**Kick-off: twin-elbow arm for frog-leg wafer robots**

We supply overhaul assemblies for vacuum wafer robots through semiconductor-equipment dealers. Their customers are fab maintenance teams, who want an arm that bolts to the robot they have and can be serviced.

The product is one side of a frog-leg robot for 300 mm wafers: an upper arm with two forearms, each on its own free-turning elbow. The robot's hub drives it from outside the vacuum.

We are precision machinists. Plan for 300 a year at a build cost of €900, to sell at about €2,400. Tooling money is €6,000 in all, and one fitter does the assembly.

**Fixed by the robot**
- Hub pad: 81 x 24 mm, four M4 screws on 60.5 x 12 mm, two 3 mm dowels 70 mm apart that stay in the arm.
- Homing pin: vertical 9.5 mm through-hole, 16 mm from the pad face, 12 mm left of centre.
- Elbow axes: vertical, 285 mm from the pad face, 65 mm apart.
- Wrist tang: 15 mm wide, 3 mm thick. Its 3 mm dowel hole is 314 mm from the elbow axis, midway between two M4 clearance holes 24 mm apart, and it ends 22 mm nearer the elbow. Its underside is 36 mm above the pad's centre.

**Targets**
- 0.5 kg on each tip, which may sink 0.5 mm at most under that load.
- Elbow travel from 0° (folded back along the upper arm) to 140°.
- Elbow drag below 0.05 N m, with no free play under load.
- Folded, the arm fits in 400 x 120 x 95 mm. Mass below 2 kg.
- High vacuum, up to 70 °C: no trapped gas, nothing that outgasses, no exposed rubbing parts.
- An elbow opens on the bench with hand tools, and its bearings can be renewed without scrapping other parts.

# The design

**What the elbows have to carry**

The arm has no drive, so the problem is two free pivots that keep long forearms level. With 5 N at the wrist dowel and about 3.3 N of forearm weight, each elbow sees 5 N x 314 mm + 3.3 N x 125 mm = 2.0 N m of tipping. I take 2.2 N m.

My first thought is to stack two small bearings in the upper arm's own depth. With 24 mm of depth and 6 mm bearings, their centres stand at most 18 mm apart. Each then carries 2.2 / 0.018 = 122 N, and any looseness is multiplied 17 times at the wrist. The 95 mm of height allows something better: a clevis, with one bearing in an ear below the forearm and one in a bridge above it. Their centres are 54 mm apart, so the load falls to 2.2 / 0.054 = 41 N each and the multiplier to about 6.

The other route is a large thin-section bearing in a round hub on each forearm. Special bearings in vacuum grade fit badly in a €900 build. I use the 10 x 22 x 6 mm catalogue size at all four places: a plain 6900 below and a flanged F6900 above, in 440C with fluorinated vacuum grease and shields. Rubbing seals would add drag and particles.

**The upper arm as one piece**

Steel loses on mass. The beam has about 335 cm³, which in steel is 2.6 kg on its own. In aluminium 6061-T6 it is 0.9 kg. I keep the links solid, because a closed hollow would hold gas.

A casting would save chips, but its tool must come out of the €6,000, its pores can hold gas, and the seats still need machining. A bolted-on bridge would allow thinner plate, but adds a joint between seats that must stay in line. So beam, ears, web and bridge are milled from one stress-relieved plate. The price is waste: the finished beam fills only 13% of its 306.5 x 108 x 76 mm envelope. The bulk comes off first and the beam is released to move. Then the underside is finished, and after it the flange face, bridge and all four bearing seats in one holding. 

The shank is 34.5 x 24 mm. Strength is no issue: both forearms open put about 10 N m on the flange, and at the homing hole that is 10,000 / 2,890 mm³ = 3.5 MPa. Tripled at the hole's edge, that is about 10 MPa against a yield of about 240. The shank widens towards the flange because a straight side would leave 0.5 mm of wall beside that hole. The widening leaves about 2.8 mm.

**Cranked forearms**

The tip sets the bar's section. A 3 mm tang and a 4.5 mm clamp plate fill a channel 7.5 mm deep, and 5 mm of floor below takes 4 mm thread inserts. That makes 12.5 mm. The channel is 16 mm wide and the bar 18.8 mm.

At the elbow the forearm is 36 mm deep, so that it grips the shaft over a long length. Ramps join root and bar, and the crank puts the tang at the height the wrist needs. Under 5 N the last 200 mm of bar bends 5 x 200³ / (3 x 69,000 x 3,060) = 0.06 mm. With ramps and root it is about 0.09 mm.

The root is slit and drawn onto the shaft by two M4 screws. I make left and right forearms as mirror images so that the heads face outward. On identical forearms, one pair would face the web 15 mm away when folded. Both are milled from plate with the same tools.

**Holding the rings, and still getting them out**

The overhung load turns with the forearm, so the outer rings must be held fast and the inner rings can slide on the shaft.

The lower outer ring has only its fit. A seat of 21.963 to 21.976 mm is 0.018 to 0.037 mm tight. Warming to 70 °C opens it by 22 x 13.4e-6 x 50 = 0.015 mm, so the loosest fit still has 0.003 mm of grip. The fit also takes up to 0.02 mm of internal clearance, which is why this bearing is ordered with C5 clearance.

The upper bearing has to come out first, so its seat gives 0.007 to 0.026 mm of play. The cap clamps the bearing's flange instead. It stands 0.15 mm clear of the bridge, so the screws load the flange and nothing else. Three M3 screws at 0.6 N m, on top of the inserts' locking torque, give about 3 kN. Less 85 N of spring force, at a friction of 0.1, that holds 290 N sideways.

A bought wave spring between the shaft's collar and the upper inner ring gives 60 N and takes out bearing play. Unequal growth over 54 mm is at most about 0.035 mm at 70 °C, which changes the spring force by 2 N. If something lifts the forearm, the shaft meets the cap after 0.4 mm.

The shaft is 420 stainless, turned, hardened and ground to 9.989 to 9.995 mm. It is bored through, so the room under the cap can pump down. Every thread in aluminium has a screw-locking wire insert, since adhesive would outgas. The links are anodised with the seats masked. There are no cables.

**Putting it together and opening it**

Dowels and inserts go in first. With the ear at 140 °C, the lower bearing enters through the clevis and drops onto its ledge. The forearm slides in sideways and stands on the lower inner ring. Shaft, spring, upper bearing and cap follow from above. The root screws are tightened last.

To open an elbow, the fitter slackens the root screws, removes the cap and pushes the shaft up through the window under the lower bearing. Spring and upper bearing ride out on the collar. The forearm lifts 1.5 mm and comes out sideways.

**Check against the brief**

- Hub, homing pin, elbow and wrist interfaces: met as dimensioned. Hub, pin and elbows are drawn at the brief's sizes, the wrist dowel is 314 mm from its elbow, and the tang's floor is 48 − 12 = 36 mm above the pad's centre.
- Sag at 0.5 kg: to be tested. The worst pose is both forearms at 140°. The beam then lets the tips down by 2 x 5 x (525³ − 240³) / (3 x 69,000 x 39,700) = 0.16 mm. With the forearm's own bending that is 0.25 mm against 0.5 mm, before the bearings, ears and web give.
- Travel of 0 to 140°: met. Folded parallel, the forearms are 46 mm apart. Outward, one meets the web only at 212°. There are no working stops, so the robot's linkage must limit the swing, and the tips touch if both fold 4° past parallel.
- Drag: to be tested. Grease will decide it.
- Free play: met under load. The shaft's fit in the rings, 0.011 mm at most, is pushed to one side and shows as a fixed 0.07 mm at the tip.
- Folded size: met, at 355 x 108 x 84.7 mm over the caps, against 400 x 120 x 95 mm.
- Mass: met. My estimate is 1.6 kg, and adding up volumes gives about 1.7 kg, against 2 kg.
- Vacuum and 70 °C: the closed spaces are vented. The lower ring's grip when warm, with only 0.003 mm to spare, is to be tested, as are outgassing and particles. No rubbing part is exposed: the balls run behind shields, and the spring turns with the faces it presses.
- Service: met for opening with hand tools. Renewing the lower bearing scraps nothing else, but the bare ear must be warmed to 140 °C. That is the cost of holding the ring by its fit alone, and the dealers must still say whether their customers can do it.
- €900 and €6,000: not costed. Milling from plate, one catalogue bearing size and elbow pieces shared by both sides serve them. Machining hours, bearing prices, fixtures, gauges and one fitter's time for 300 arms a year must be added up before release.

Three weak spots remain. The blade's overhang, about 1 N m of twist, is not in the 41 N. It could add 1 / 0.054 = 19 N, still far below the upper ring's 290 N. The lower ring has no clamp: whether its 0.003 mm of warm grip holds 60 N has to be calculated first, and if it doesn't, that ring needs a clamp too. And the seats need gauging to their own limits, because a lower seat cut to a looser everyday fit would let its ring go when warm.

design.py (build123d, millimetres) builds the pieces and their assembly, and ends with product, the parts list, where each made piece names the folder of its shop programs. Its other words: bodies: what moves as one, the first standing still; joins: how the copies of a body hold; joints: a tree, each at 0 in the pose drawn; after: joints that move first; flexible: thin and springy; stops: copies that meet at the end of a range; springs: their two ends; order: each copy with the way it comes from, and how far; show: about six seconds of the product at work; stands: false if it is held, hung or bolted down; mounted: what a wall, door or bench holds; part_of: the larger machine; carries: the load of its use; yearly: how many are made in a year; spec: the ratings, loads, sizes and flows of such a product; tools: tool points with their payload; tolerances: datums, sizes and fits that matter, by piece.

FILE: design.py
"""Twin-elbow arm of a frog-leg vacuum robot for 300 mm wafers.

The beam bolts to a hub ring of the robot and ends in a double clevis. Each forearm is clamped to a shaft
that turns in two spring-loaded ball bearings, and holds the tang of a wrist in the channel at its tip.
The arm is passive: motors, encoders and wiring are in the robot's hub, outside the vacuum.
"""
import math

from build123d import *


# Beam
BEAM_LENGTH = 285  # flange face to the line of the elbows
BEAM_WIDTH = 34.5
BEAM_DEPTH = 24
NECK_LENGTH = 19  # the shank widens over this length behind the flange
NECK_ANGLE = 13
NECK_BLEND = 25
NECK_FILLET = 6
HEEL_CHAMFER = 11
HOMING_HOLE = 9.5
HOMING_AT = (16 - BEAM_LENGTH, 12)

# Flange: mates with the pad of the hub ring by two 3 mm dowels and four M4 socket screws, which belong to the hub
FLANGE_WIDTH = 81
FLANGE_THICK = 8
BOLT_HOLE = 4.7
BOLT_PITCH = (60.5, 12)
PIN_D = 3
PIN_HOLE = PIN_D - 0.02  # reamed under size: the dowels are pressed in
FLANGE_PIN_PITCH = 70
FLANGE_PIN_LENGTH = 12

# Clevis: ears below, bridge above, a web between them
ELBOW_PITCH = 65
HEAD_RADIUS = 21.5
EAR_THICK = 8
EAR_FILLET = 5.5
CLEVIS_GAP = 44
BRIDGE_THICK = 8
WEB_WIDTH = 16  # it runs through to the back of the head
ROOT_FILLET = 1
WINDOW_D = 19.5
LEDGE = 1.5  # under the lower bearing
LEAD_IN = 0.5
EDGE_BREAK = 0.3
CORNER = 0.5  # radius of the flange's, tips' and plates' corners
EAR_Z = BEAM_DEPTH - EAR_THICK
BRIDGE_Z = BEAM_DEPTH + CLEVIS_GAP
BRIDGE_TOP = BRIDGE_Z + BRIDGE_THICK
ELBOWS = [(0, ELBOW_PITCH / 2), (0, -ELBOW_PITCH / 2)]

# Forearm, from its elbow axis and the underside of its root
ARM_LENGTH = 333.5
ARM_WIDTH = 18.8
ROOT_DEPTH = 36
BAR_DEPTH = 12.5
BAR_RISE = 13.5
LOWER_RAMP, LOWER_BLEND = (55, 70), 6.5
UPPER_RAMP, UPPER_BLEND = (72, 115.5), 20
TAIL_LENGTH, TAIL_RADIUS = 16, 2
SLIT = 1.5
BOSS_D, BOSS_HEIGHT = 13.5, 6  # under the root: it stands on the lower inner ring only
ROOT_SCREW_X, ROOT_SCREW_PITCH = -9.5, 18
ROOT_CBORE_D, ROOT_CBORE_DEPTH = 8, 4.4
BAR_TOP = BAR_RISE + BAR_DEPTH
ROOT_SCREWS = [(ROOT_SCREW_X, (ROOT_DEPTH + way * ROOT_SCREW_PITCH) / 2) for way in (-1, 1)]

# Tip channel: takes the wrist's tang, with two M4 screws and a 3 mm dowel in line.
# A 3 mm tang brings plate and screw tips flush; without it the plate lies on the floor and the screws stand out below.
CHANNEL_LENGTH = 45
CHANNEL_WIDTH = 16
CHANNEL_DEPTH = 7.5
CHANNEL_RADIUS = 3.2
TIP_SCREW_END = 7.5
TIP_SCREW_PITCH = 24
TANG_PIN_LENGTH = 8
FLOOR_Z = BAR_TOP - CHANNEL_DEPTH
TANG_PIN_X = ARM_LENGTH - TIP_SCREW_END - TIP_SCREW_PITCH / 2

# Clamp plate, from the dowel
PLATE_LENGTH = 44.6
PLATE_WIDTH = 15
PLATE_THICK = 4.5
PLATE_RADIUS = 3
PLATE_CSK = 9.6
PLATE_PIN_HOLE, PLATE_PIN_DEPTH = 3.5, 3.4  # clears the dowel
PLATE_VENT = (2, 0.4)  # width and depth of the groove that lets that hole pump down
PLATE_END = ARM_LENGTH - TANG_PIN_X
PLATE_SCREWS = [(way * TIP_SCREW_PITCH / 2, 0) for way in (-1, 1)]
TIP_SCREWS = [(TANG_PIN_X + x, y) for x, y in PLATE_SCREWS]

# Cap
CAP_D = 42
CAP_HEIGHT = 8.5
CAP_SCREW_CIRCLE = 33
CAP_SCREW_COUNT = 3
CAP_CBORE_D, CAP_CBORE_DEPTH = 6.2, 3.2
CAP_PLAY = 0.2  # round the upper bearing's flange, which centres it
CAP_NIP = 0.15  # it stands on that flange, clear of the bridge even with the flange 0.04 thin and the recess 0.05 deep

# Elbow bearings: a 6900 on the ear's ledge, and a flanged F6900 in the bridge.
# The overhung load, 41 N on each, turns with the forearm: the outer rings are held fast, and the inner rings are a close sliding fit.
BEARING_BORE, BEARING_OD, BEARING_WIDTH = 10, 22, 6
BEARING_FLANGE_D, BEARING_FLANGE_THICK = 25, 1.5
INNER_RING_OD = 13.8
BALL_D, BALL_CIRCLE, BALL_COUNT = 3.2, 16, 9
# The upper ring slides in, since it is the first to leave when an elbow is opened: G6 has 0.007 to 0.026 of play on a P5 ring.
# The cap holds it: three screws at 0.6 N m clamp its flange with 3 kN, and it slips at 290 N at the least.
UPPER_SEAT_D = BEARING_OD + 0.015
UPPER_SEAT_FIT = (0.007, 0.02)  # the deviations of G6
# The lower ring has only its fit, and stays in when an elbow is opened: R6 is 0.018 to 0.037 tight on a P5 ring.
# The aluminium grows 0.018 more than the ring by 80 C, and the fit takes 0.02 at most of the bearing's C5 clearance (0.020 to 0.037).
LOWER_SEAT_D = BEARING_OD - 0.03
LOWER_SEAT_FIT = (-0.037, -0.024)  # the deviations of R6

# Elbow shaft
SHAFT_D = BEARING_BORE - 0.01  # g5: it slides through the clamp and the inner rings
SHAFT_FIT = (-0.011, -0.005)  # the deviations of g5
SHAFT_LEAD_IN = 1  # each end stands out of its inner ring by this
SHAFT_VENT = 4
SHAFT_UPPER_VENT, DRILL_POINT = 5, 140  # the upper half is drilled wider
CENTRE_ANGLE, CENTRE_LAND = 60, 0.5  # the cones that it is turned and ground on
SHAFT_RELIEF = (1.5, 0.25)  # width and depth of the grinding reliefs
COLLAR_D = 14

# Preload: a wave spring on the shaft's collar pushes the two inner rings apart, against the ledge and the cap.
# It gives 60 N at 750 MPa as fitted, and 85 N at 1070 MPa when a lifted shaft meets the cap; 17-7 PH CH900 yields at 1580.
SPRING_BORE, SPRING_OD, SPRING_STRIP = 10.5, 13.5, 0.35
SPRING_WAVES, SPRING_TURNS = 3.5, 6
SPRING_FREE, SPRING_FITTED = 5, 4
LIFT = 0.4  # between the shaft's end and the cap, which is its stop

# Heights in an elbow
LOWER_BEARING_Z = EAR_Z + LEDGE
ARM_Z = LOWER_BEARING_Z + BEARING_WIDTH + BOSS_HEIGHT
UPPER_BEARING_Z = BRIDGE_TOP + BEARING_FLANGE_THICK - BEARING_WIDTH
SPRING_Z = UPPER_BEARING_Z - SPRING_FITTED
SHAFT_Z = LOWER_BEARING_Z - SHAFT_LEAD_IN
SHAFT_LENGTH = UPPER_BEARING_Z + BEARING_WIDTH + SHAFT_LEAD_IN - SHAFT_Z
COLLAR = (ARM_Z + ROOT_DEPTH - SHAFT_Z, SPRING_Z - SHAFT_Z)
CAP_Z = BRIDGE_TOP + CAP_NIP
CAP_RECESS_D, CAP_RECESS_DEPTH = BEARING_FLANGE_D + CAP_PLAY, BEARING_FLANGE_THICK - CAP_NIP
CAP_ROOM_D, CAP_ROOM_DEPTH = WINDOW_D, SHAFT_Z + SHAFT_LENGTH + LIFT - CAP_Z  # clears shield, inner ring and shaft

# Screws. A screw-locking wire insert lines every thread in aluminium: adhesive would outgas, and its silver stops galling.
SCREW_LENGTH = 12
M3 = {"d": 3, "pitch": 0.5, "clear": 3.4, "insert": 3.65, "head": 5.5, "key": 2.5}
M4 = {"d": 4, "pitch": 0.7, "clear": 4.5, "insert": 4.9, "head": 7, "key": 3}
CSK_HEAD, CSK_KEY = 8.96, 2.5
LONG_INSERT, SHORT_INSERT, INSERT_SUNK = 6, 4, 0.5

LEFT_ANGLE = 16.4
RIGHT_ANGLE = 16.9

# Outlines, anticlockwise: (x, y, corner radius)
NECK_X = FLANGE_THICK - BEAM_LENGTH
HEAD_Y = ELBOW_PITCH / 2 + HEAD_RADIUS
BEAM_SIDE = [
    (-BEAM_LENGTH, -FLANGE_WIDTH / 2, CORNER),
    (NECK_X, -FLANGE_WIDTH / 2, CORNER),
    (NECK_X, -BEAM_WIDTH / 2 - NECK_LENGTH * math.tan(math.radians(NECK_ANGLE)), NECK_FILLET),
    (NECK_X + NECK_LENGTH, -BEAM_WIDTH / 2, NECK_BLEND),
    (-HEAD_RADIUS, -BEAM_WIDTH / 2, EAR_FILLET),
    (-HEAD_RADIUS, -HEAD_Y, HEAD_RADIUS),
    (HEAD_RADIUS, -HEAD_Y, HEAD_RADIUS),
]
BEAM_OUTLINE = BEAM_SIDE + [(x, -y, r) for x, y, r in reversed(BEAM_SIDE)]
ARM_PROFILE = [
    (-TAIL_LENGTH, 0, TAIL_RADIUS),
    (LOWER_RAMP[0], 0, LOWER_BLEND),
    (LOWER_RAMP[1], BAR_RISE, LOWER_BLEND),
    (ARM_LENGTH, BAR_RISE, CORNER),
    (ARM_LENGTH, BAR_TOP, CORNER),
    (UPPER_RAMP[1], BAR_TOP, UPPER_BLEND),
    (UPPER_RAMP[0], ROOT_DEPTH, UPPER_BLEND),
    (-TAIL_LENGTH, ROOT_DEPTH, TAIL_RADIUS),
]
PLATE_OUTLINE = [
    (PLATE_END - PLATE_LENGTH, -PLATE_WIDTH / 2, PLATE_RADIUS),
    (PLATE_END, -PLATE_WIDTH / 2, CORNER),
    (PLATE_END, PLATE_WIDTH / 2, CORNER),
    (PLATE_END - PLATE_LENGTH, PLATE_WIDTH / 2, PLATE_RADIUS),
]
CAP_SCREWS = [(p.position.X, p.position.Y) for p in PolarLocations(CAP_SCREW_CIRCLE / 2, CAP_SCREW_COUNT, start_angle=90)]
BRIDGE_SCREWS = [(x, ey + math.copysign(1, ey) * y) for _, ey in ELBOWS for x, y in CAP_SCREWS]
FLANGE_BOLTS = [(y * BOLT_PITCH[0] / 2, (BEAM_DEPTH + z * BOLT_PITCH[1]) / 2) for y in (-1, 1) for z in (-1, 1)]
FLANGE_PINS = [(y * FLANGE_PIN_PITCH / 2, BEAM_DEPTH / 2) for y in (-1, 1)]

UP = (Align.CENTER, Align.CENTER, Align.MIN)
DOWN = (Align.CENTER, Align.CENTER, Align.MAX)


def outline(corners, plane=Plane.XY):
    """A sketch through the corners, each rounded by its radius."""
    with BuildSketch() as sketch:
        Polygon(*[(x, y) for x, y, _ in corners], align=None)
        for x, y, radius in corners:
            if radius:
                fillet(sketch.vertices().sort_by_distance((x, y, 0))[0], radius)
    return plane * sketch.sketch


def rims(part, diameter, z):
    """The round edges of that diameter at height z."""
    return [e for e in part.edges().filter_by(GeomType.CIRCLE) if abs(2 * e.radius - diameter) < 1e-3 and abs(e.arc_center.Z - z) < 1e-3]


def make_beam():
    """Upper arm with its flange and double clevis, in one piece. The shop breaks its other edges too. Origin: underside, midway between the elbows."""
    with BuildPart() as beam:
        # Flange, shank and ears, and the head that stands on the ears
        extrude(outline(BEAM_OUTLINE), BEAM_DEPTH)
        with BuildSketch(Plane.XY.offset(BEAM_DEPTH)):
            SlotCenterToCenter(ELBOW_PITCH, 2 * HEAD_RADIUS, rotation=90)
        extrude(amount=BRIDGE_TOP - BEAM_DEPTH)
        # Clevis slots, and the steps under the ears
        with BuildSketch(Plane.YZ):
            with Locations(*[(way * (WEB_WIDTH + HEAD_Y) / 2, BEAM_DEPTH + CLEVIS_GAP / 2) for way in (-1, 1)]):
                RectangleRounded(HEAD_Y, CLEVIS_GAP, ROOT_FILLET)
            with Locations(*[(way * (BEAM_WIDTH + HEAD_Y) / 2, 0) for way in (-1, 1)]):
                Rectangle(HEAD_Y, 2 * EAR_Z)
        extrude(amount=2 * HEAD_RADIUS, both=True, mode=Mode.SUBTRACT)
        chamfer(beam.edges().filter_by(Axis.Y).group_by(Axis.Z)[0].sort_by(Axis.X)[-1], HEEL_CHAMFER)
        # Broken edges round the bridge, and along the underside as far as the heel
        levels = beam.edges().group_by(Axis.Z)
        chamfer(levels[-1] + levels[0].sort_by(Axis.X)[:-1], EDGE_BREAK)
        # Bearing seats, in line through bridge and ear
        with Locations(*[(x, y, BRIDGE_TOP) for x, y in ELBOWS]):
            CounterBoreHole(WINDOW_D / 2, LOWER_SEAT_D / 2, BRIDGE_TOP - LOWER_BEARING_Z, BRIDGE_TOP)
            Cylinder(UPPER_SEAT_D / 2, BRIDGE_THICK, align=DOWN, mode=Mode.SUBTRACT)
        chamfer(rims(beam, LOWER_SEAT_D, BEAM_DEPTH) + rims(beam, UPPER_SEAT_D, BRIDGE_TOP), LEAD_IN)
        # Threads for the cap screws' inserts
        with Locations(*[(x, y, BRIDGE_TOP) for x, y in BRIDGE_SCREWS]):
            Cylinder(M3["insert"] / 2, BRIDGE_THICK, align=DOWN, mode=Mode.SUBTRACT)
        chamfer(rims(beam, M3["insert"], BRIDGE_TOP), EDGE_BREAK)
        # Hole for the homing pin
        with Locations((*HOMING_AT, BEAM_DEPTH)):
            Hole(HOMING_HOLE / 2)
        chamfer(rims(beam, HOMING_HOLE, 0) + rims(beam, HOMING_HOLE, BEAM_DEPTH) + rims(beam, WINDOW_D, EAR_Z), EDGE_BREAK)
        # Bolt and dowel holes of the flange
        with BuildSketch(Plane.YZ.offset(-BEAM_LENGTH)):
            with Locations(*FLANGE_BOLTS):
                Circle(BOLT_HOLE / 2)
            with Locations(*FLANGE_PINS):
                Circle(PIN_HOLE / 2)
        extrude(amount=FLANGE_THICK, mode=Mode.SUBTRACT)
        chamfer([e for e in beam.faces().sort_by(Axis.X)[0].edges().filter_by(GeomType.CIRCLE)], EDGE_BREAK)
    return beam.part


def make_right_forearm():
    """Cranked forearm along +X, with a slit clamp at its root and the tang channel at its tip. Screw heads on +Y."""
    with BuildPart() as arm:
        extrude(outline(ARM_PROFILE, Plane.XZ), ARM_WIDTH / 2, both=True)
        chamfer([e for side in arm.faces().filter_by(Axis.Y) for e in side.edges()], EDGE_BREAK)
        # Channel, open at the end
        with BuildSketch(Plane.XY.offset(FLOOR_Z)):
            with Locations((ARM_LENGTH, 0)):
                RectangleRounded(2 * CHANNEL_LENGTH, CHANNEL_WIDTH, CHANNEL_RADIUS)
        extrude(amount=CHANNEL_DEPTH, mode=Mode.SUBTRACT)
        with Locations(*[(x, y, FLOOR_Z) for x, y in TIP_SCREWS]):
            Hole(M4["insert"] / 2)
        with Locations((TANG_PIN_X, 0, FLOOR_Z)):
            Hole(PIN_HOLE / 2)
        chamfer([rim for d in (M4["insert"], PIN_HOLE) for z in (BAR_RISE, FLOOR_Z) for rim in rims(arm, d, z)], EDGE_BREAK)
        # Boss and shaft bore
        Cylinder(BOSS_D / 2, BOSS_HEIGHT, align=DOWN)
        with Locations((0, 0, ROOT_DEPTH)):
            Hole(BEARING_BORE / 2)
        chamfer(rims(arm, BEARING_BORE, ROOT_DEPTH), LEAD_IN)
        chamfer(rims(arm, BEARING_BORE, -BOSS_HEIGHT) + rims(arm, BOSS_D, -BOSS_HEIGHT), EDGE_BREAK)
        # Clamp: counterbores in one jaw, threads in the other, and the slit between them
        with Locations(*[Plane((x, ARM_WIDTH / 2, z), z_dir=(0, 1, 0)) for x, z in ROOT_SCREWS]):
            CounterBoreHole(M4["clear"] / 2, ROOT_CBORE_D / 2, ROOT_CBORE_DEPTH, ARM_WIDTH / 2)
        with Locations(*[Plane((x, -ARM_WIDTH / 2, z), z_dir=(0, -1, 0)) for x, z in ROOT_SCREWS]):
            CounterSinkHole(M4["insert"] / 2, M4["insert"] / 2 + EDGE_BREAK, ARM_WIDTH / 2, 90)
        with Locations((0, 0, -BOSS_HEIGHT)):
            Box(TAIL_LENGTH, SLIT, BOSS_HEIGHT + ROOT_DEPTH, align=(Align.MAX, Align.CENTER, Align.MIN), mode=Mode.SUBTRACT)
    return arm.part


def make_left_forearm():
    """The right forearm's mirror image, so that its clamp screws face outward too."""
    right = make_right_forearm()
    with BuildPart() as arm:
        mirror(right, Plane.XZ)
    return arm.part


def make_clamp_plate():
    """Presses the tang on the channel's floor. Origin: underside, over the dowel."""
    with BuildPart() as plate:
        extrude(outline(PLATE_OUTLINE), PLATE_THICK)
        chamfer(plate.faces().filter_by(Axis.Z).edges(), EDGE_BREAK)
        with Locations(*[(x, y, PLATE_THICK) for x, y in PLATE_SCREWS]):
            CounterSinkHole(M4["clear"] / 2, PLATE_CSK / 2, counter_sink_angle=90)
        Cylinder(PLATE_PIN_HOLE / 2, PLATE_PIN_DEPTH, align=UP, mode=Mode.SUBTRACT)
        chamfer(rims(plate, PLATE_PIN_HOLE, 0), EDGE_BREAK)
        Box(PLATE_VENT[0], PLATE_WIDTH, PLATE_VENT[1], align=UP, mode=Mode.SUBTRACT)
    return plate.part


def make_cap():
    """Closes the elbow, clamps the upper bearing's flange, and stops a lifted shaft."""
    with BuildPart() as cap:
        Cylinder(CAP_D / 2, CAP_HEIGHT, align=UP)
        chamfer(cap.edges().filter_by(GeomType.CIRCLE), EDGE_BREAK)
        Cylinder(CAP_RECESS_D / 2, CAP_RECESS_DEPTH, align=UP, mode=Mode.SUBTRACT)
        Cylinder(CAP_ROOM_D / 2, CAP_ROOM_DEPTH, align=UP, mode=Mode.SUBTRACT)
        chamfer(rims(cap, CAP_RECESS_D, 0), LEAD_IN)
        with Locations(*[(x, y, CAP_HEIGHT) for x, y in CAP_SCREWS]):
            CounterBoreHole(M3["clear"] / 2, CAP_CBORE_D / 2, CAP_CBORE_DEPTH)
    return cap.part


def make_shaft():
    """Elbow shaft, with a collar between the forearm and the wave spring. Its bore vents the room under the cap."""
    width, depth = SHAFT_RELIEF
    with BuildPart() as shaft:
        Cylinder(SHAFT_D / 2, SHAFT_LENGTH, align=UP)
        chamfer(shaft.edges().filter_by(GeomType.CIRCLE), SHAFT_LEAD_IN)
        with Locations((0, 0, COLLAR[0])):
            Cylinder(COLLAR_D / 2, COLLAR[1] - COLLAR[0], align=UP)
        with BuildSketch(Plane.XZ):
            with Locations((SHAFT_D / 2 - depth, COLLAR[0] - width), (SHAFT_D / 2 - depth, COLLAR[1])):
                Rectangle(depth, width, align=Align.MIN)
        revolve(axis=Axis.Z, mode=Mode.SUBTRACT)
        for end, d in ((Location((0, 0, 0), (180, 0, 0)), SHAFT_VENT), (Location((0, 0, SHAFT_LENGTH)), SHAFT_UPPER_VENT)):
            with Locations(end):
                CounterSinkHole(d / 2, d / 2 + CENTRE_LAND, SHAFT_LENGTH / 2, CENTRE_ANGLE)
        with Locations(Location((0, 0, SHAFT_LENGTH / 2), (180, 0, 0))):
            Cone(SHAFT_UPPER_VENT / 2, 0, SHAFT_UPPER_VENT / 2 / math.tan(math.radians(DRILL_POINT / 2)), align=UP, mode=Mode.SUBTRACT)
    return shaft.part


def make_ring(bore, outside, height):
    with BuildPart() as ring:
        Cylinder(outside / 2, height, align=UP)
        Hole(bore / 2)
    return ring.part


def make_inner_ring():
    """Inner ring of a 6900 or F6900 bearing, with its raceway."""
    with BuildPart() as ring:
        add(make_ring(BEARING_BORE, INNER_RING_OD, BEARING_WIDTH))
        chamfer(rims(ring, BEARING_BORE, 0) + rims(ring, BEARING_BORE, BEARING_WIDTH), EDGE_BREAK)
        with Locations((0, 0, BEARING_WIDTH / 2)):
            Torus(BALL_CIRCLE / 2, BALL_D / 2 + 0.03, mode=Mode.SUBTRACT)
    return ring.part


def make_outer_ring():
    """Outer ring of a 6900 bearing, with its balls and its two sunk shields."""
    land_d, shield, sunk, gap = 2 * BALL_CIRCLE - INNER_RING_OD, 0.3, 0.3, 0.2
    with BuildPart() as ring:
        add(make_ring(land_d, BEARING_OD, BEARING_WIDTH))
        chamfer(rims(ring, BEARING_OD, 0) + rims(ring, BEARING_OD, BEARING_WIDTH), EDGE_BREAK)
        with Locations((0, 0, sunk), (0, 0, BEARING_WIDTH - sunk - shield)):
            add(make_ring(INNER_RING_OD + 2 * gap, land_d, shield))
        with Locations((0, 0, BEARING_WIDTH / 2)), PolarLocations(BALL_CIRCLE / 2, BALL_COUNT):
            Sphere(BALL_D / 2)
    return ring.part


def make_flanged_outer_ring():
    """Outer ring of an F6900 bearing, flange up."""
    with BuildPart() as ring:
        add(make_outer_ring())
        with Locations((0, 0, BEARING_WIDTH - BEARING_FLANGE_THICK)):
            add(make_ring(BEARING_OD - 2 * LEAD_IN, BEARING_FLANGE_D, BEARING_FLANGE_THICK))
    return ring.part


def make_wave_spring():
    """Coiled from flat wire, each turn's crests under the next turn's troughs. Drawn 0.1 into the collar and the inner ring that it presses."""
    press, gap, steps, halves = 0.1, 0.02, 4, round(2 * SPRING_WAVES)
    pitch = (SPRING_FITTED + 2 * press + gap) / SPRING_TURNS
    peaks = [k // halves * pitch + k % 2 * (pitch - SPRING_STRIP - gap) - press for k in range(halves * SPRING_TURNS)]
    heights = [a + (b - a) * math.sin(math.pi / 2 * n / steps) ** 2 for a, b in zip(peaks, peaks[1:]) for n in range(steps)] + peaks[-1:]
    edges = [Edge.make_spline([Vector(d / 2, 0, z).rotate(Axis.Z, 360 * n / halves / steps) for n, z in enumerate(heights)], parameters=list(range(len(heights))))
             for d in (SPRING_BORE, SPRING_OD)]
    with BuildPart() as spring:
        add(Solid.extrude(Face.make_surface_from_curves(*edges), (0, 0, SPRING_STRIP)))
    return spring.part


def make_socket_screw(size):
    """ISO 4762."""
    d = size["d"]
    with BuildPart() as screw:
        Cylinder(size["head"] / 2, d, align=UP)
        Cylinder(d / 2, SCREW_LENGTH, align=DOWN)
        chamfer(rims(screw, size["head"], d) + rims(screw, d, -SCREW_LENGTH), d / 10)
        with BuildSketch(Plane.XY.offset(d)):
            RegularPolygon(size["key"] / 2, 6, major_radius=False)
        extrude(amount=-0.55 * d, mode=Mode.SUBTRACT)
    return screw.part


def make_tip_screw():
    """ISO 10642 M4."""
    d = M4["d"]
    with BuildPart() as screw:
        Cylinder(d / 2, SCREW_LENGTH, align=DOWN)
        Cone(d / 2, CSK_HEAD / 2, (CSK_HEAD - d) / 2, align=DOWN)
        chamfer(rims(screw, d, -SCREW_LENGTH), d / 10)
        with BuildSketch():
            RegularPolygon(CSK_KEY / 2, 6, major_radius=False)
        extrude(amount=-0.44 * d, mode=Mode.SUBTRACT)
    return screw.part


def make_dowel(length):
    """ISO 2338."""
    with BuildPart() as pin:
        Cylinder(PIN_D / 2, length, align=UP)
        chamfer(pin.edges().filter_by(GeomType.CIRCLE), PIN_D / 10)
    return pin.part


def wire_insert(size, length):
    """The entry of a DIN 8140 insert, with its outer and inner thread."""
    ends = {"pitch": size["pitch"], "from": [0, 0, length], "to": [0, 0, 0]}
    return {"bought": f"screw-locking wire thread insert DIN 8140-B M{size['d']} x {length}, silver-plated", "material": "stainless steel 304", **STAINLESS,
            "threads": [{"male": True, "d": size["insert"], **ends}, {"male": False, "d": size["d"], **ends}]}


def planned(size, places, along):
    """Insert threads that start at the places and run along the vector."""
    return [{"male": False, "d": size["insert"], "pitch": size["pitch"], "from": list(p), "to": [a + b for a, b in zip(p, along)]} for p in places]


def arm_threads(hand):
    return (planned(M4, [(x, y, FLOOR_Z) for x, y in TIP_SCREWS], (0, 0, BAR_RISE - FLOOR_Z))
            + planned(M4, [(x, -hand * ARM_WIDTH / 2, z) for x, z in ROOT_SCREWS], (0, hand * (ARM_WIDTH - SLIT) / 2, 0)))


# Each elbow's frame, and its forearm's: left, then right
HANDS = (-1, 1)  # the side of the forearm, along its own Y, that faces outward
ELBOW_AT = [Location((*ELBOWS[0], 0)), Location((*ELBOWS[1], 0), (0, 0, 180))]
ARM_AT = [Location((*elbow, ARM_Z), (0, 0, 180 + hand * angle)) for elbow, hand, angle in zip(ELBOWS, HANDS, (LEFT_ANGLE, RIGHT_ANGLE))]
ROOT_SCREW_AT = [at * Location((x, 0, z), (-90 * hand, 0, 0)) for at, hand in zip(ARM_AT, HANDS) for x, z in ROOT_SCREWS]
OUTWARD = [list(at.z_axis.direction) for at in ROOT_SCREW_AT[::2]]
TIP_SCREW_Z = FLOOR_Z + PLATE_THICK - (PLATE_CSK - CSK_HEAD) / 2

if __name__ == "__main__":
    inner_ring, outer_ring, flanged_ring = make_inner_ring(), make_outer_ring(), make_flanged_outer_ring()
    shaft, spring, cap, plate = make_shaft(), make_wave_spring(), make_cap(), make_clamp_plate()
    cap_screw, root_screw, tip_screw = make_socket_screw(M3), make_socket_screw(M4), make_tip_screw()
    flange_pin, tang_pin = make_dowel(FLANGE_PIN_LENGTH), make_dowel(TANG_PIN_LENGTH)
    cap_insert = make_ring(M3["d"], M3["insert"], LONG_INSERT)
    root_insert, tip_insert = make_ring(M4["d"], M4["insert"], LONG_INSERT), make_ring(M4["d"], M4["insert"], SHORT_INSERT)
    assembly = Compound(children=[
        Location((0, 0, 0)) * make_beam(),  # Beam-1
        *[Location((NECK_X - FLANGE_PIN_LENGTH, y, z), (0, 90, 0)) * flange_pin for y, z in FLANGE_PINS],  # Flange pin
        *[Location((x, y, BRIDGE_TOP - INSERT_SUNK - LONG_INSERT)) * cap_insert for x, y in BRIDGE_SCREWS],  # Cap insert
        *[at * Pos(Z=LOWER_BEARING_Z) * outer_ring for at in ELBOW_AT],  # Bearing outer ring
        *[at * Pos(Z=LOWER_BEARING_Z) * inner_ring for at in ELBOW_AT],  # Bearing inner ring
        *[at * Pos(Z=SHAFT_Z) * shaft for at in ELBOW_AT],  # Shaft
        *[at * Pos(Z=SPRING_Z) * spring for at in ELBOW_AT],  # Wave spring
        *[at * Pos(Z=UPPER_BEARING_Z) * flanged_ring for at in ELBOW_AT],  # Flanged bearing outer ring
        *[at * Pos(Z=UPPER_BEARING_Z) * inner_ring for at in ELBOW_AT],  # Flanged bearing inner ring
        *[at * Pos(Z=CAP_Z) * cap for at in ELBOW_AT],  # Cap
        *[Location((x, y, CAP_Z + CAP_HEIGHT - CAP_CBORE_DEPTH)) * cap_screw for x, y in BRIDGE_SCREWS],  # Cap screw
        ARM_AT[0] * make_left_forearm(),  # Left forearm-1
        ARM_AT[1] * make_right_forearm(),  # Right forearm-1
        *[at * Pos(Z=-SLIT / 2 - INSERT_SUNK - LONG_INSERT) * root_insert for at in ROOT_SCREW_AT],  # Root insert
        *[at * Pos(Z=ARM_WIDTH / 2 - ROOT_CBORE_DEPTH) * root_screw for at in ROOT_SCREW_AT],  # Root screw
        *[at * Pos(x, y, FLOOR_Z - INSERT_SUNK - SHORT_INSERT) * tip_insert for at in ARM_AT for x, y in TIP_SCREWS],  # Tip insert
        *[at * Pos(TANG_PIN_X, 0, BAR_RISE) * tang_pin for at in ARM_AT],  # Tang pin
        *[at * Pos(TANG_PIN_X, 0, FLOOR_Z) * plate for at in ARM_AT],  # Clamp plate
        *[at * Pos(x, y, TIP_SCREW_Z) * tip_screw for at in ARM_AT for x, y in TIP_SCREWS],  # Tip screw
    ])

# A forearm swings until its side meets a corner of the web: this far inward of the beam, and as far past straight
WEB_CORNER = (HEAD_RADIUS, (ELBOW_PITCH - WEB_WIDTH) / 2)
OVERSWING = math.degrees(math.atan2(WEB_CORNER[1], WEB_CORNER[0]) - math.asin(ARM_WIDTH / 2 / math.hypot(*WEB_CORNER)))
SIDES = [("left", "Left forearm-1", LEFT_ANGLE), ("right", "Right forearm-1", RIGHT_ANGLE)]
RANGES = [[round(-OVERSWING - angle, 1), round(180 + OVERSWING - angle, 1)] for _, _, angle in SIDES]
ABOVE = [0, 0, 1]
ALUMINIUM = {"material": "aluminium 6061-T6", "finish": "anodised aluminium"}  # the links are of stress-relieved T651 plate
STAINLESS = {"finish": "#94917f stainless steel"}
A2 = {"material": "stainless steel 304", **STAINLESS}
VACUUM_GRADE = "440C rings and balls, stainless cage and shields, PFPE vacuum grease"
BEARING = {"bought": f"BEARING 6900, ZZ P5 C5, {VACUUM_GRADE}", "material": "stainless steel 440C", **STAINLESS}
FLANGED_BEARING = {**BEARING, "bought": f"flanged ball bearing F6900, ZZ P5 C3, {VACUUM_GRADE}"}


def copies(piece, elbow, each=1):
    """The names of one elbow's copies of a piece."""
    return [f"{piece}-{elbow * each + n + 1}" for n in range(each)]


def fit(x, y, z, drawn, nominal, deviations):
    """The seat or journal about x, y at height z, with its ISO 286 limits counted from its diameter as drawn."""
    return {"at": [x + drawn / 2, y, z], "size": [round(nominal + d - drawn, 3) for d in deviations]}


def elbow_steps(k):
    """The order in which elbow k and its forearm go together.

    It opens cold, by hand: hold the forearm, slacken the root screws, take off the cap, and push the shaft up through the window.
    Spring and upper bearing ride out on the collar, and the forearm is free.
    A worn lower bearing is pushed out with the bare ear warmed to 140 C, which takes under 100 N and spares the seat.
    """
    side, arm, _ = SIDES[k]
    lower, upper = [copies(f"{bearing} outer ring", k) + copies(f"{bearing} inner ring", k) for bearing in ("Bearing", "Flanged bearing")]
    sideways = [50 * v for v in OUTWARD[k]]
    return [
        {"group": f"{side} forearm", "steps": [
            {"put": [arm]},
            {"put": copies("Root insert", k, 2), "from": [-v for v in OUTWARD[k]], "travel": 15},
            {"put": copies("Tip insert", k, 2), "from": ABOVE, "travel": 20},
            {"put": copies("Tang pin", k), "from": [0, 0, -1], "travel": 15},
            {"put": copies("Clamp plate", k), "from": ABOVE, "travel": 15},
            {"put": copies("Tip screw", k, 2), "from": ABOVE, "travel": 20},
        ]},
        {"put": lower, "path": [[0, 0, 15], sideways]},  # in through the clevis; with the ear at 140 C, a drift through the upper seat holds its outer ring on the ledge until it grips
        {"put": [f"@{side} forearm"], "path": [[0, 0, 1.5], sideways]},  # in over the ear, then down on the inner ring; it is held until the shaft is in
        {"put": copies("Shaft", k), "from": ABOVE, "travel": 70},
        {"put": copies("Wave spring", k), "from": ABOVE, "travel": 20},
        {"put": upper, "from": ABOVE, "travel": 15},  # slides in, and stands on the free spring
        {"put": copies("Cap", k), "from": ABOVE, "travel": 15},
        {"put": copies("Cap screw", k, CAP_SCREW_COUNT), "from": ABOVE, "travel": 20},  # tightened in turn: they load the spring, then clamp the flange
        {"put": copies("Root screw", k, 2), "from": OUTWARD[k], "travel": 35},
    ]


product = {
    "name": "Twin-elbow arm of a 300 mm frog-leg wafer robot",
    "yearly": 300,
    "part_of": "frog-leg vacuum wafer transfer robot",
    "pieces": {
        "Beam": {"folder": "beam", **ALUMINIUM, "threads": planned(M3, [(x, y, BRIDGE_TOP) for x, y in BRIDGE_SCREWS], (0, 0, -BRIDGE_THICK))},
        "Left forearm": {"folder": "left_forearm", **ALUMINIUM, "threads": arm_threads(HANDS[0])},
        "Right forearm": {"folder": "right_forearm", **ALUMINIUM, "threads": arm_threads(HANDS[1])},
        "Cap": {"folder": "cap", **ALUMINIUM},
        "Clamp plate": {"folder": "clamp_plate", "material": "stainless steel 304", **STAINLESS},
        "Shaft": {"folder": "shaft", "material": "stainless steel 420", **STAINLESS},
        "Bearing outer ring": BEARING,
        "Bearing inner ring": BEARING,
        "Flanged bearing outer ring": FLANGED_BEARING,
        "Flanged bearing inner ring": FLANGED_BEARING,
        "Wave spring": {"bought": f"crest-to-crest wave spring {SPRING_BORE} x {SPRING_OD} x {SPRING_STRIP}, {SPRING_TURNS} turns of {SPRING_WAVES} waves, {SPRING_FREE} mm free, 60 N at {SPRING_FITTED} mm",
                        "material": "stainless spring steel 17-7 PH CH900", "flexible": True, **STAINLESS},
        "Cap screw": {"bought": f"ISO4762 M3x{SCREW_LENGTH} A2-70", **A2},
        "Root screw": {"bought": f"ISO4762 M4x{SCREW_LENGTH} A2-70", **A2},
        "Tip screw": {"bought": f"ISO10642 M4x{SCREW_LENGTH} A2-70", **A2},
        "Flange pin": {"bought": f"ISO2338 {PIN_D}x{FLANGE_PIN_LENGTH}", **A2},
        "Tang pin": {"bought": f"ISO2338 {PIN_D}x{TANG_PIN_LENGTH}", **A2},
        "Cap insert": wire_insert(M3, LONG_INSERT),
        "Root insert": wire_insert(M4, LONG_INSERT),
        "Tip insert": wire_insert(M4, SHORT_INSERT),
    },
    # The limits that the bearings' seats and journals are made and gauged to
    "tolerances": {
        "Beam": {"features": [fit(*elbow, z, d, BEARING_OD, deviations) for elbow in ELBOWS
                              for z, d, deviations in ((LOWER_BEARING_Z + BEARING_WIDTH / 2, LOWER_SEAT_D, LOWER_SEAT_FIT), (UPPER_BEARING_Z, UPPER_SEAT_D, UPPER_SEAT_FIT))]},
        "Shaft": {"datums": [[(SHAFT_D + COLLAR_D) / 4, 0, COLLAR[0]], [SHAFT_D / 2, 0, COLLAR[0] / 2]],
                  "features": [fit(0, 0, z + BEARING_WIDTH / 2 - SHAFT_Z, SHAFT_D, BEARING_BORE, SHAFT_FIT) for z in (LOWER_BEARING_Z, UPPER_BEARING_Z)]},
    },
    "bodies": {
        "beam": ["Beam-1"],
        **{f"{side} forearm": [arm, *(c for piece in ("Shaft", "Wave spring", "Bearing inner ring", "Flanged bearing inner ring", "Tang pin", "Clamp plate") for c in copies(piece, k)),
                               *(c for piece in ("Root insert", "Root screw", "Tip insert", "Tip screw") for c in copies(piece, k, 2))]
           for k, (side, arm, _) in enumerate(SIDES)},
    },
    "joins": [
        *[[copy, "Beam-1", "press"] for piece in ("Flange pin", "Bearing outer ring") for copy in copies(piece, 0, 2)],
        *[[*copies("Tang pin", k), arm, "press"] for k, (_, arm, _) in enumerate(SIDES)],
        *[[arm, *copies("Shaft", k), "clamp"] for k, (_, arm, _) in enumerate(SIDES)],
    ],
    # Positive is outward. Both elbows run free, and the robot's linkage moves them, from nearly folded to about 140 degrees off the beam.
    # The range is all that a loose arm can do: a forearm folds right across the beam only once the other has made way.
    "joints": [{"name": f"{side} elbow", "type": "hinge", "on": "beam", "moves": f"{side} forearm", "at": [*ELBOWS[k], ARM_Z], "axis": [0, 0, HANDS[k]],
                "range": RANGES[k], "after": {f"{SIDES[1 - k][0]} elbow": 45}} for k, (side, _, _) in enumerate(SIDES)],
    # The arm has no working stops: these are where a loose arm's forearm meets the web
    "stops": [{"joint": f"{side} elbow", "at": end, "between": [arm, "Beam-1"]} for (side, arm, _), ends in zip(SIDES, RANGES) for end in ends],
    "springs": [{"copy": copies("Wave spring", k)[0], "from": [f"{side} forearm", [*ELBOWS[k], SPRING_Z]], "to": [f"{side} forearm", [*ELBOWS[k], UPPER_BEARING_Z]]}
                for k, (side, _, _) in enumerate(SIDES)],
    # An estimate: each tip carries half of a wrist, a blade and a 0.13 kg wafer. Their overhang, about 1 N m of twist, is left out
    "tools": [{"on": arm, "at": list((at * Pos(TANG_PIN_X, 0, FLOOR_Z)).position), "payload_kg": 0.5} for (_, arm, _), at in zip(SIDES, ARM_AT)],
    "carries": [{"on": copies("Clamp plate", k), "newtons": 5} for k in range(2)],
    "order": [
        {"put": ["Beam-1"]},
        {"put": copies("Flange pin", 0, 2), "from": [-1, 0, 0], "travel": 15},
        {"put": copies("Cap insert", 0, len(BRIDGE_SCREWS)), "from": ABOVE, "travel": 15},
        *elbow_steps(0),
        *elbow_steps(1),
    ],
    "show": [
        {"move": {"left elbow": 125, "right elbow": -15}, "seconds": 1.5},
        {"move": {"left elbow": 10, "right elbow": 10}, "seconds": 1.3},
        {"move": {"left elbow": -15, "right elbow": 125}, "seconds": 1.5},
        {"move": {"left elbow": 0, "right elbow": 0}, "seconds": 1.5},
    ],
    "stands": False,  # its flange is bolted to the hub ring
    "mounted": ["Beam-1"],
    "spec": {"grams": 1600},
}
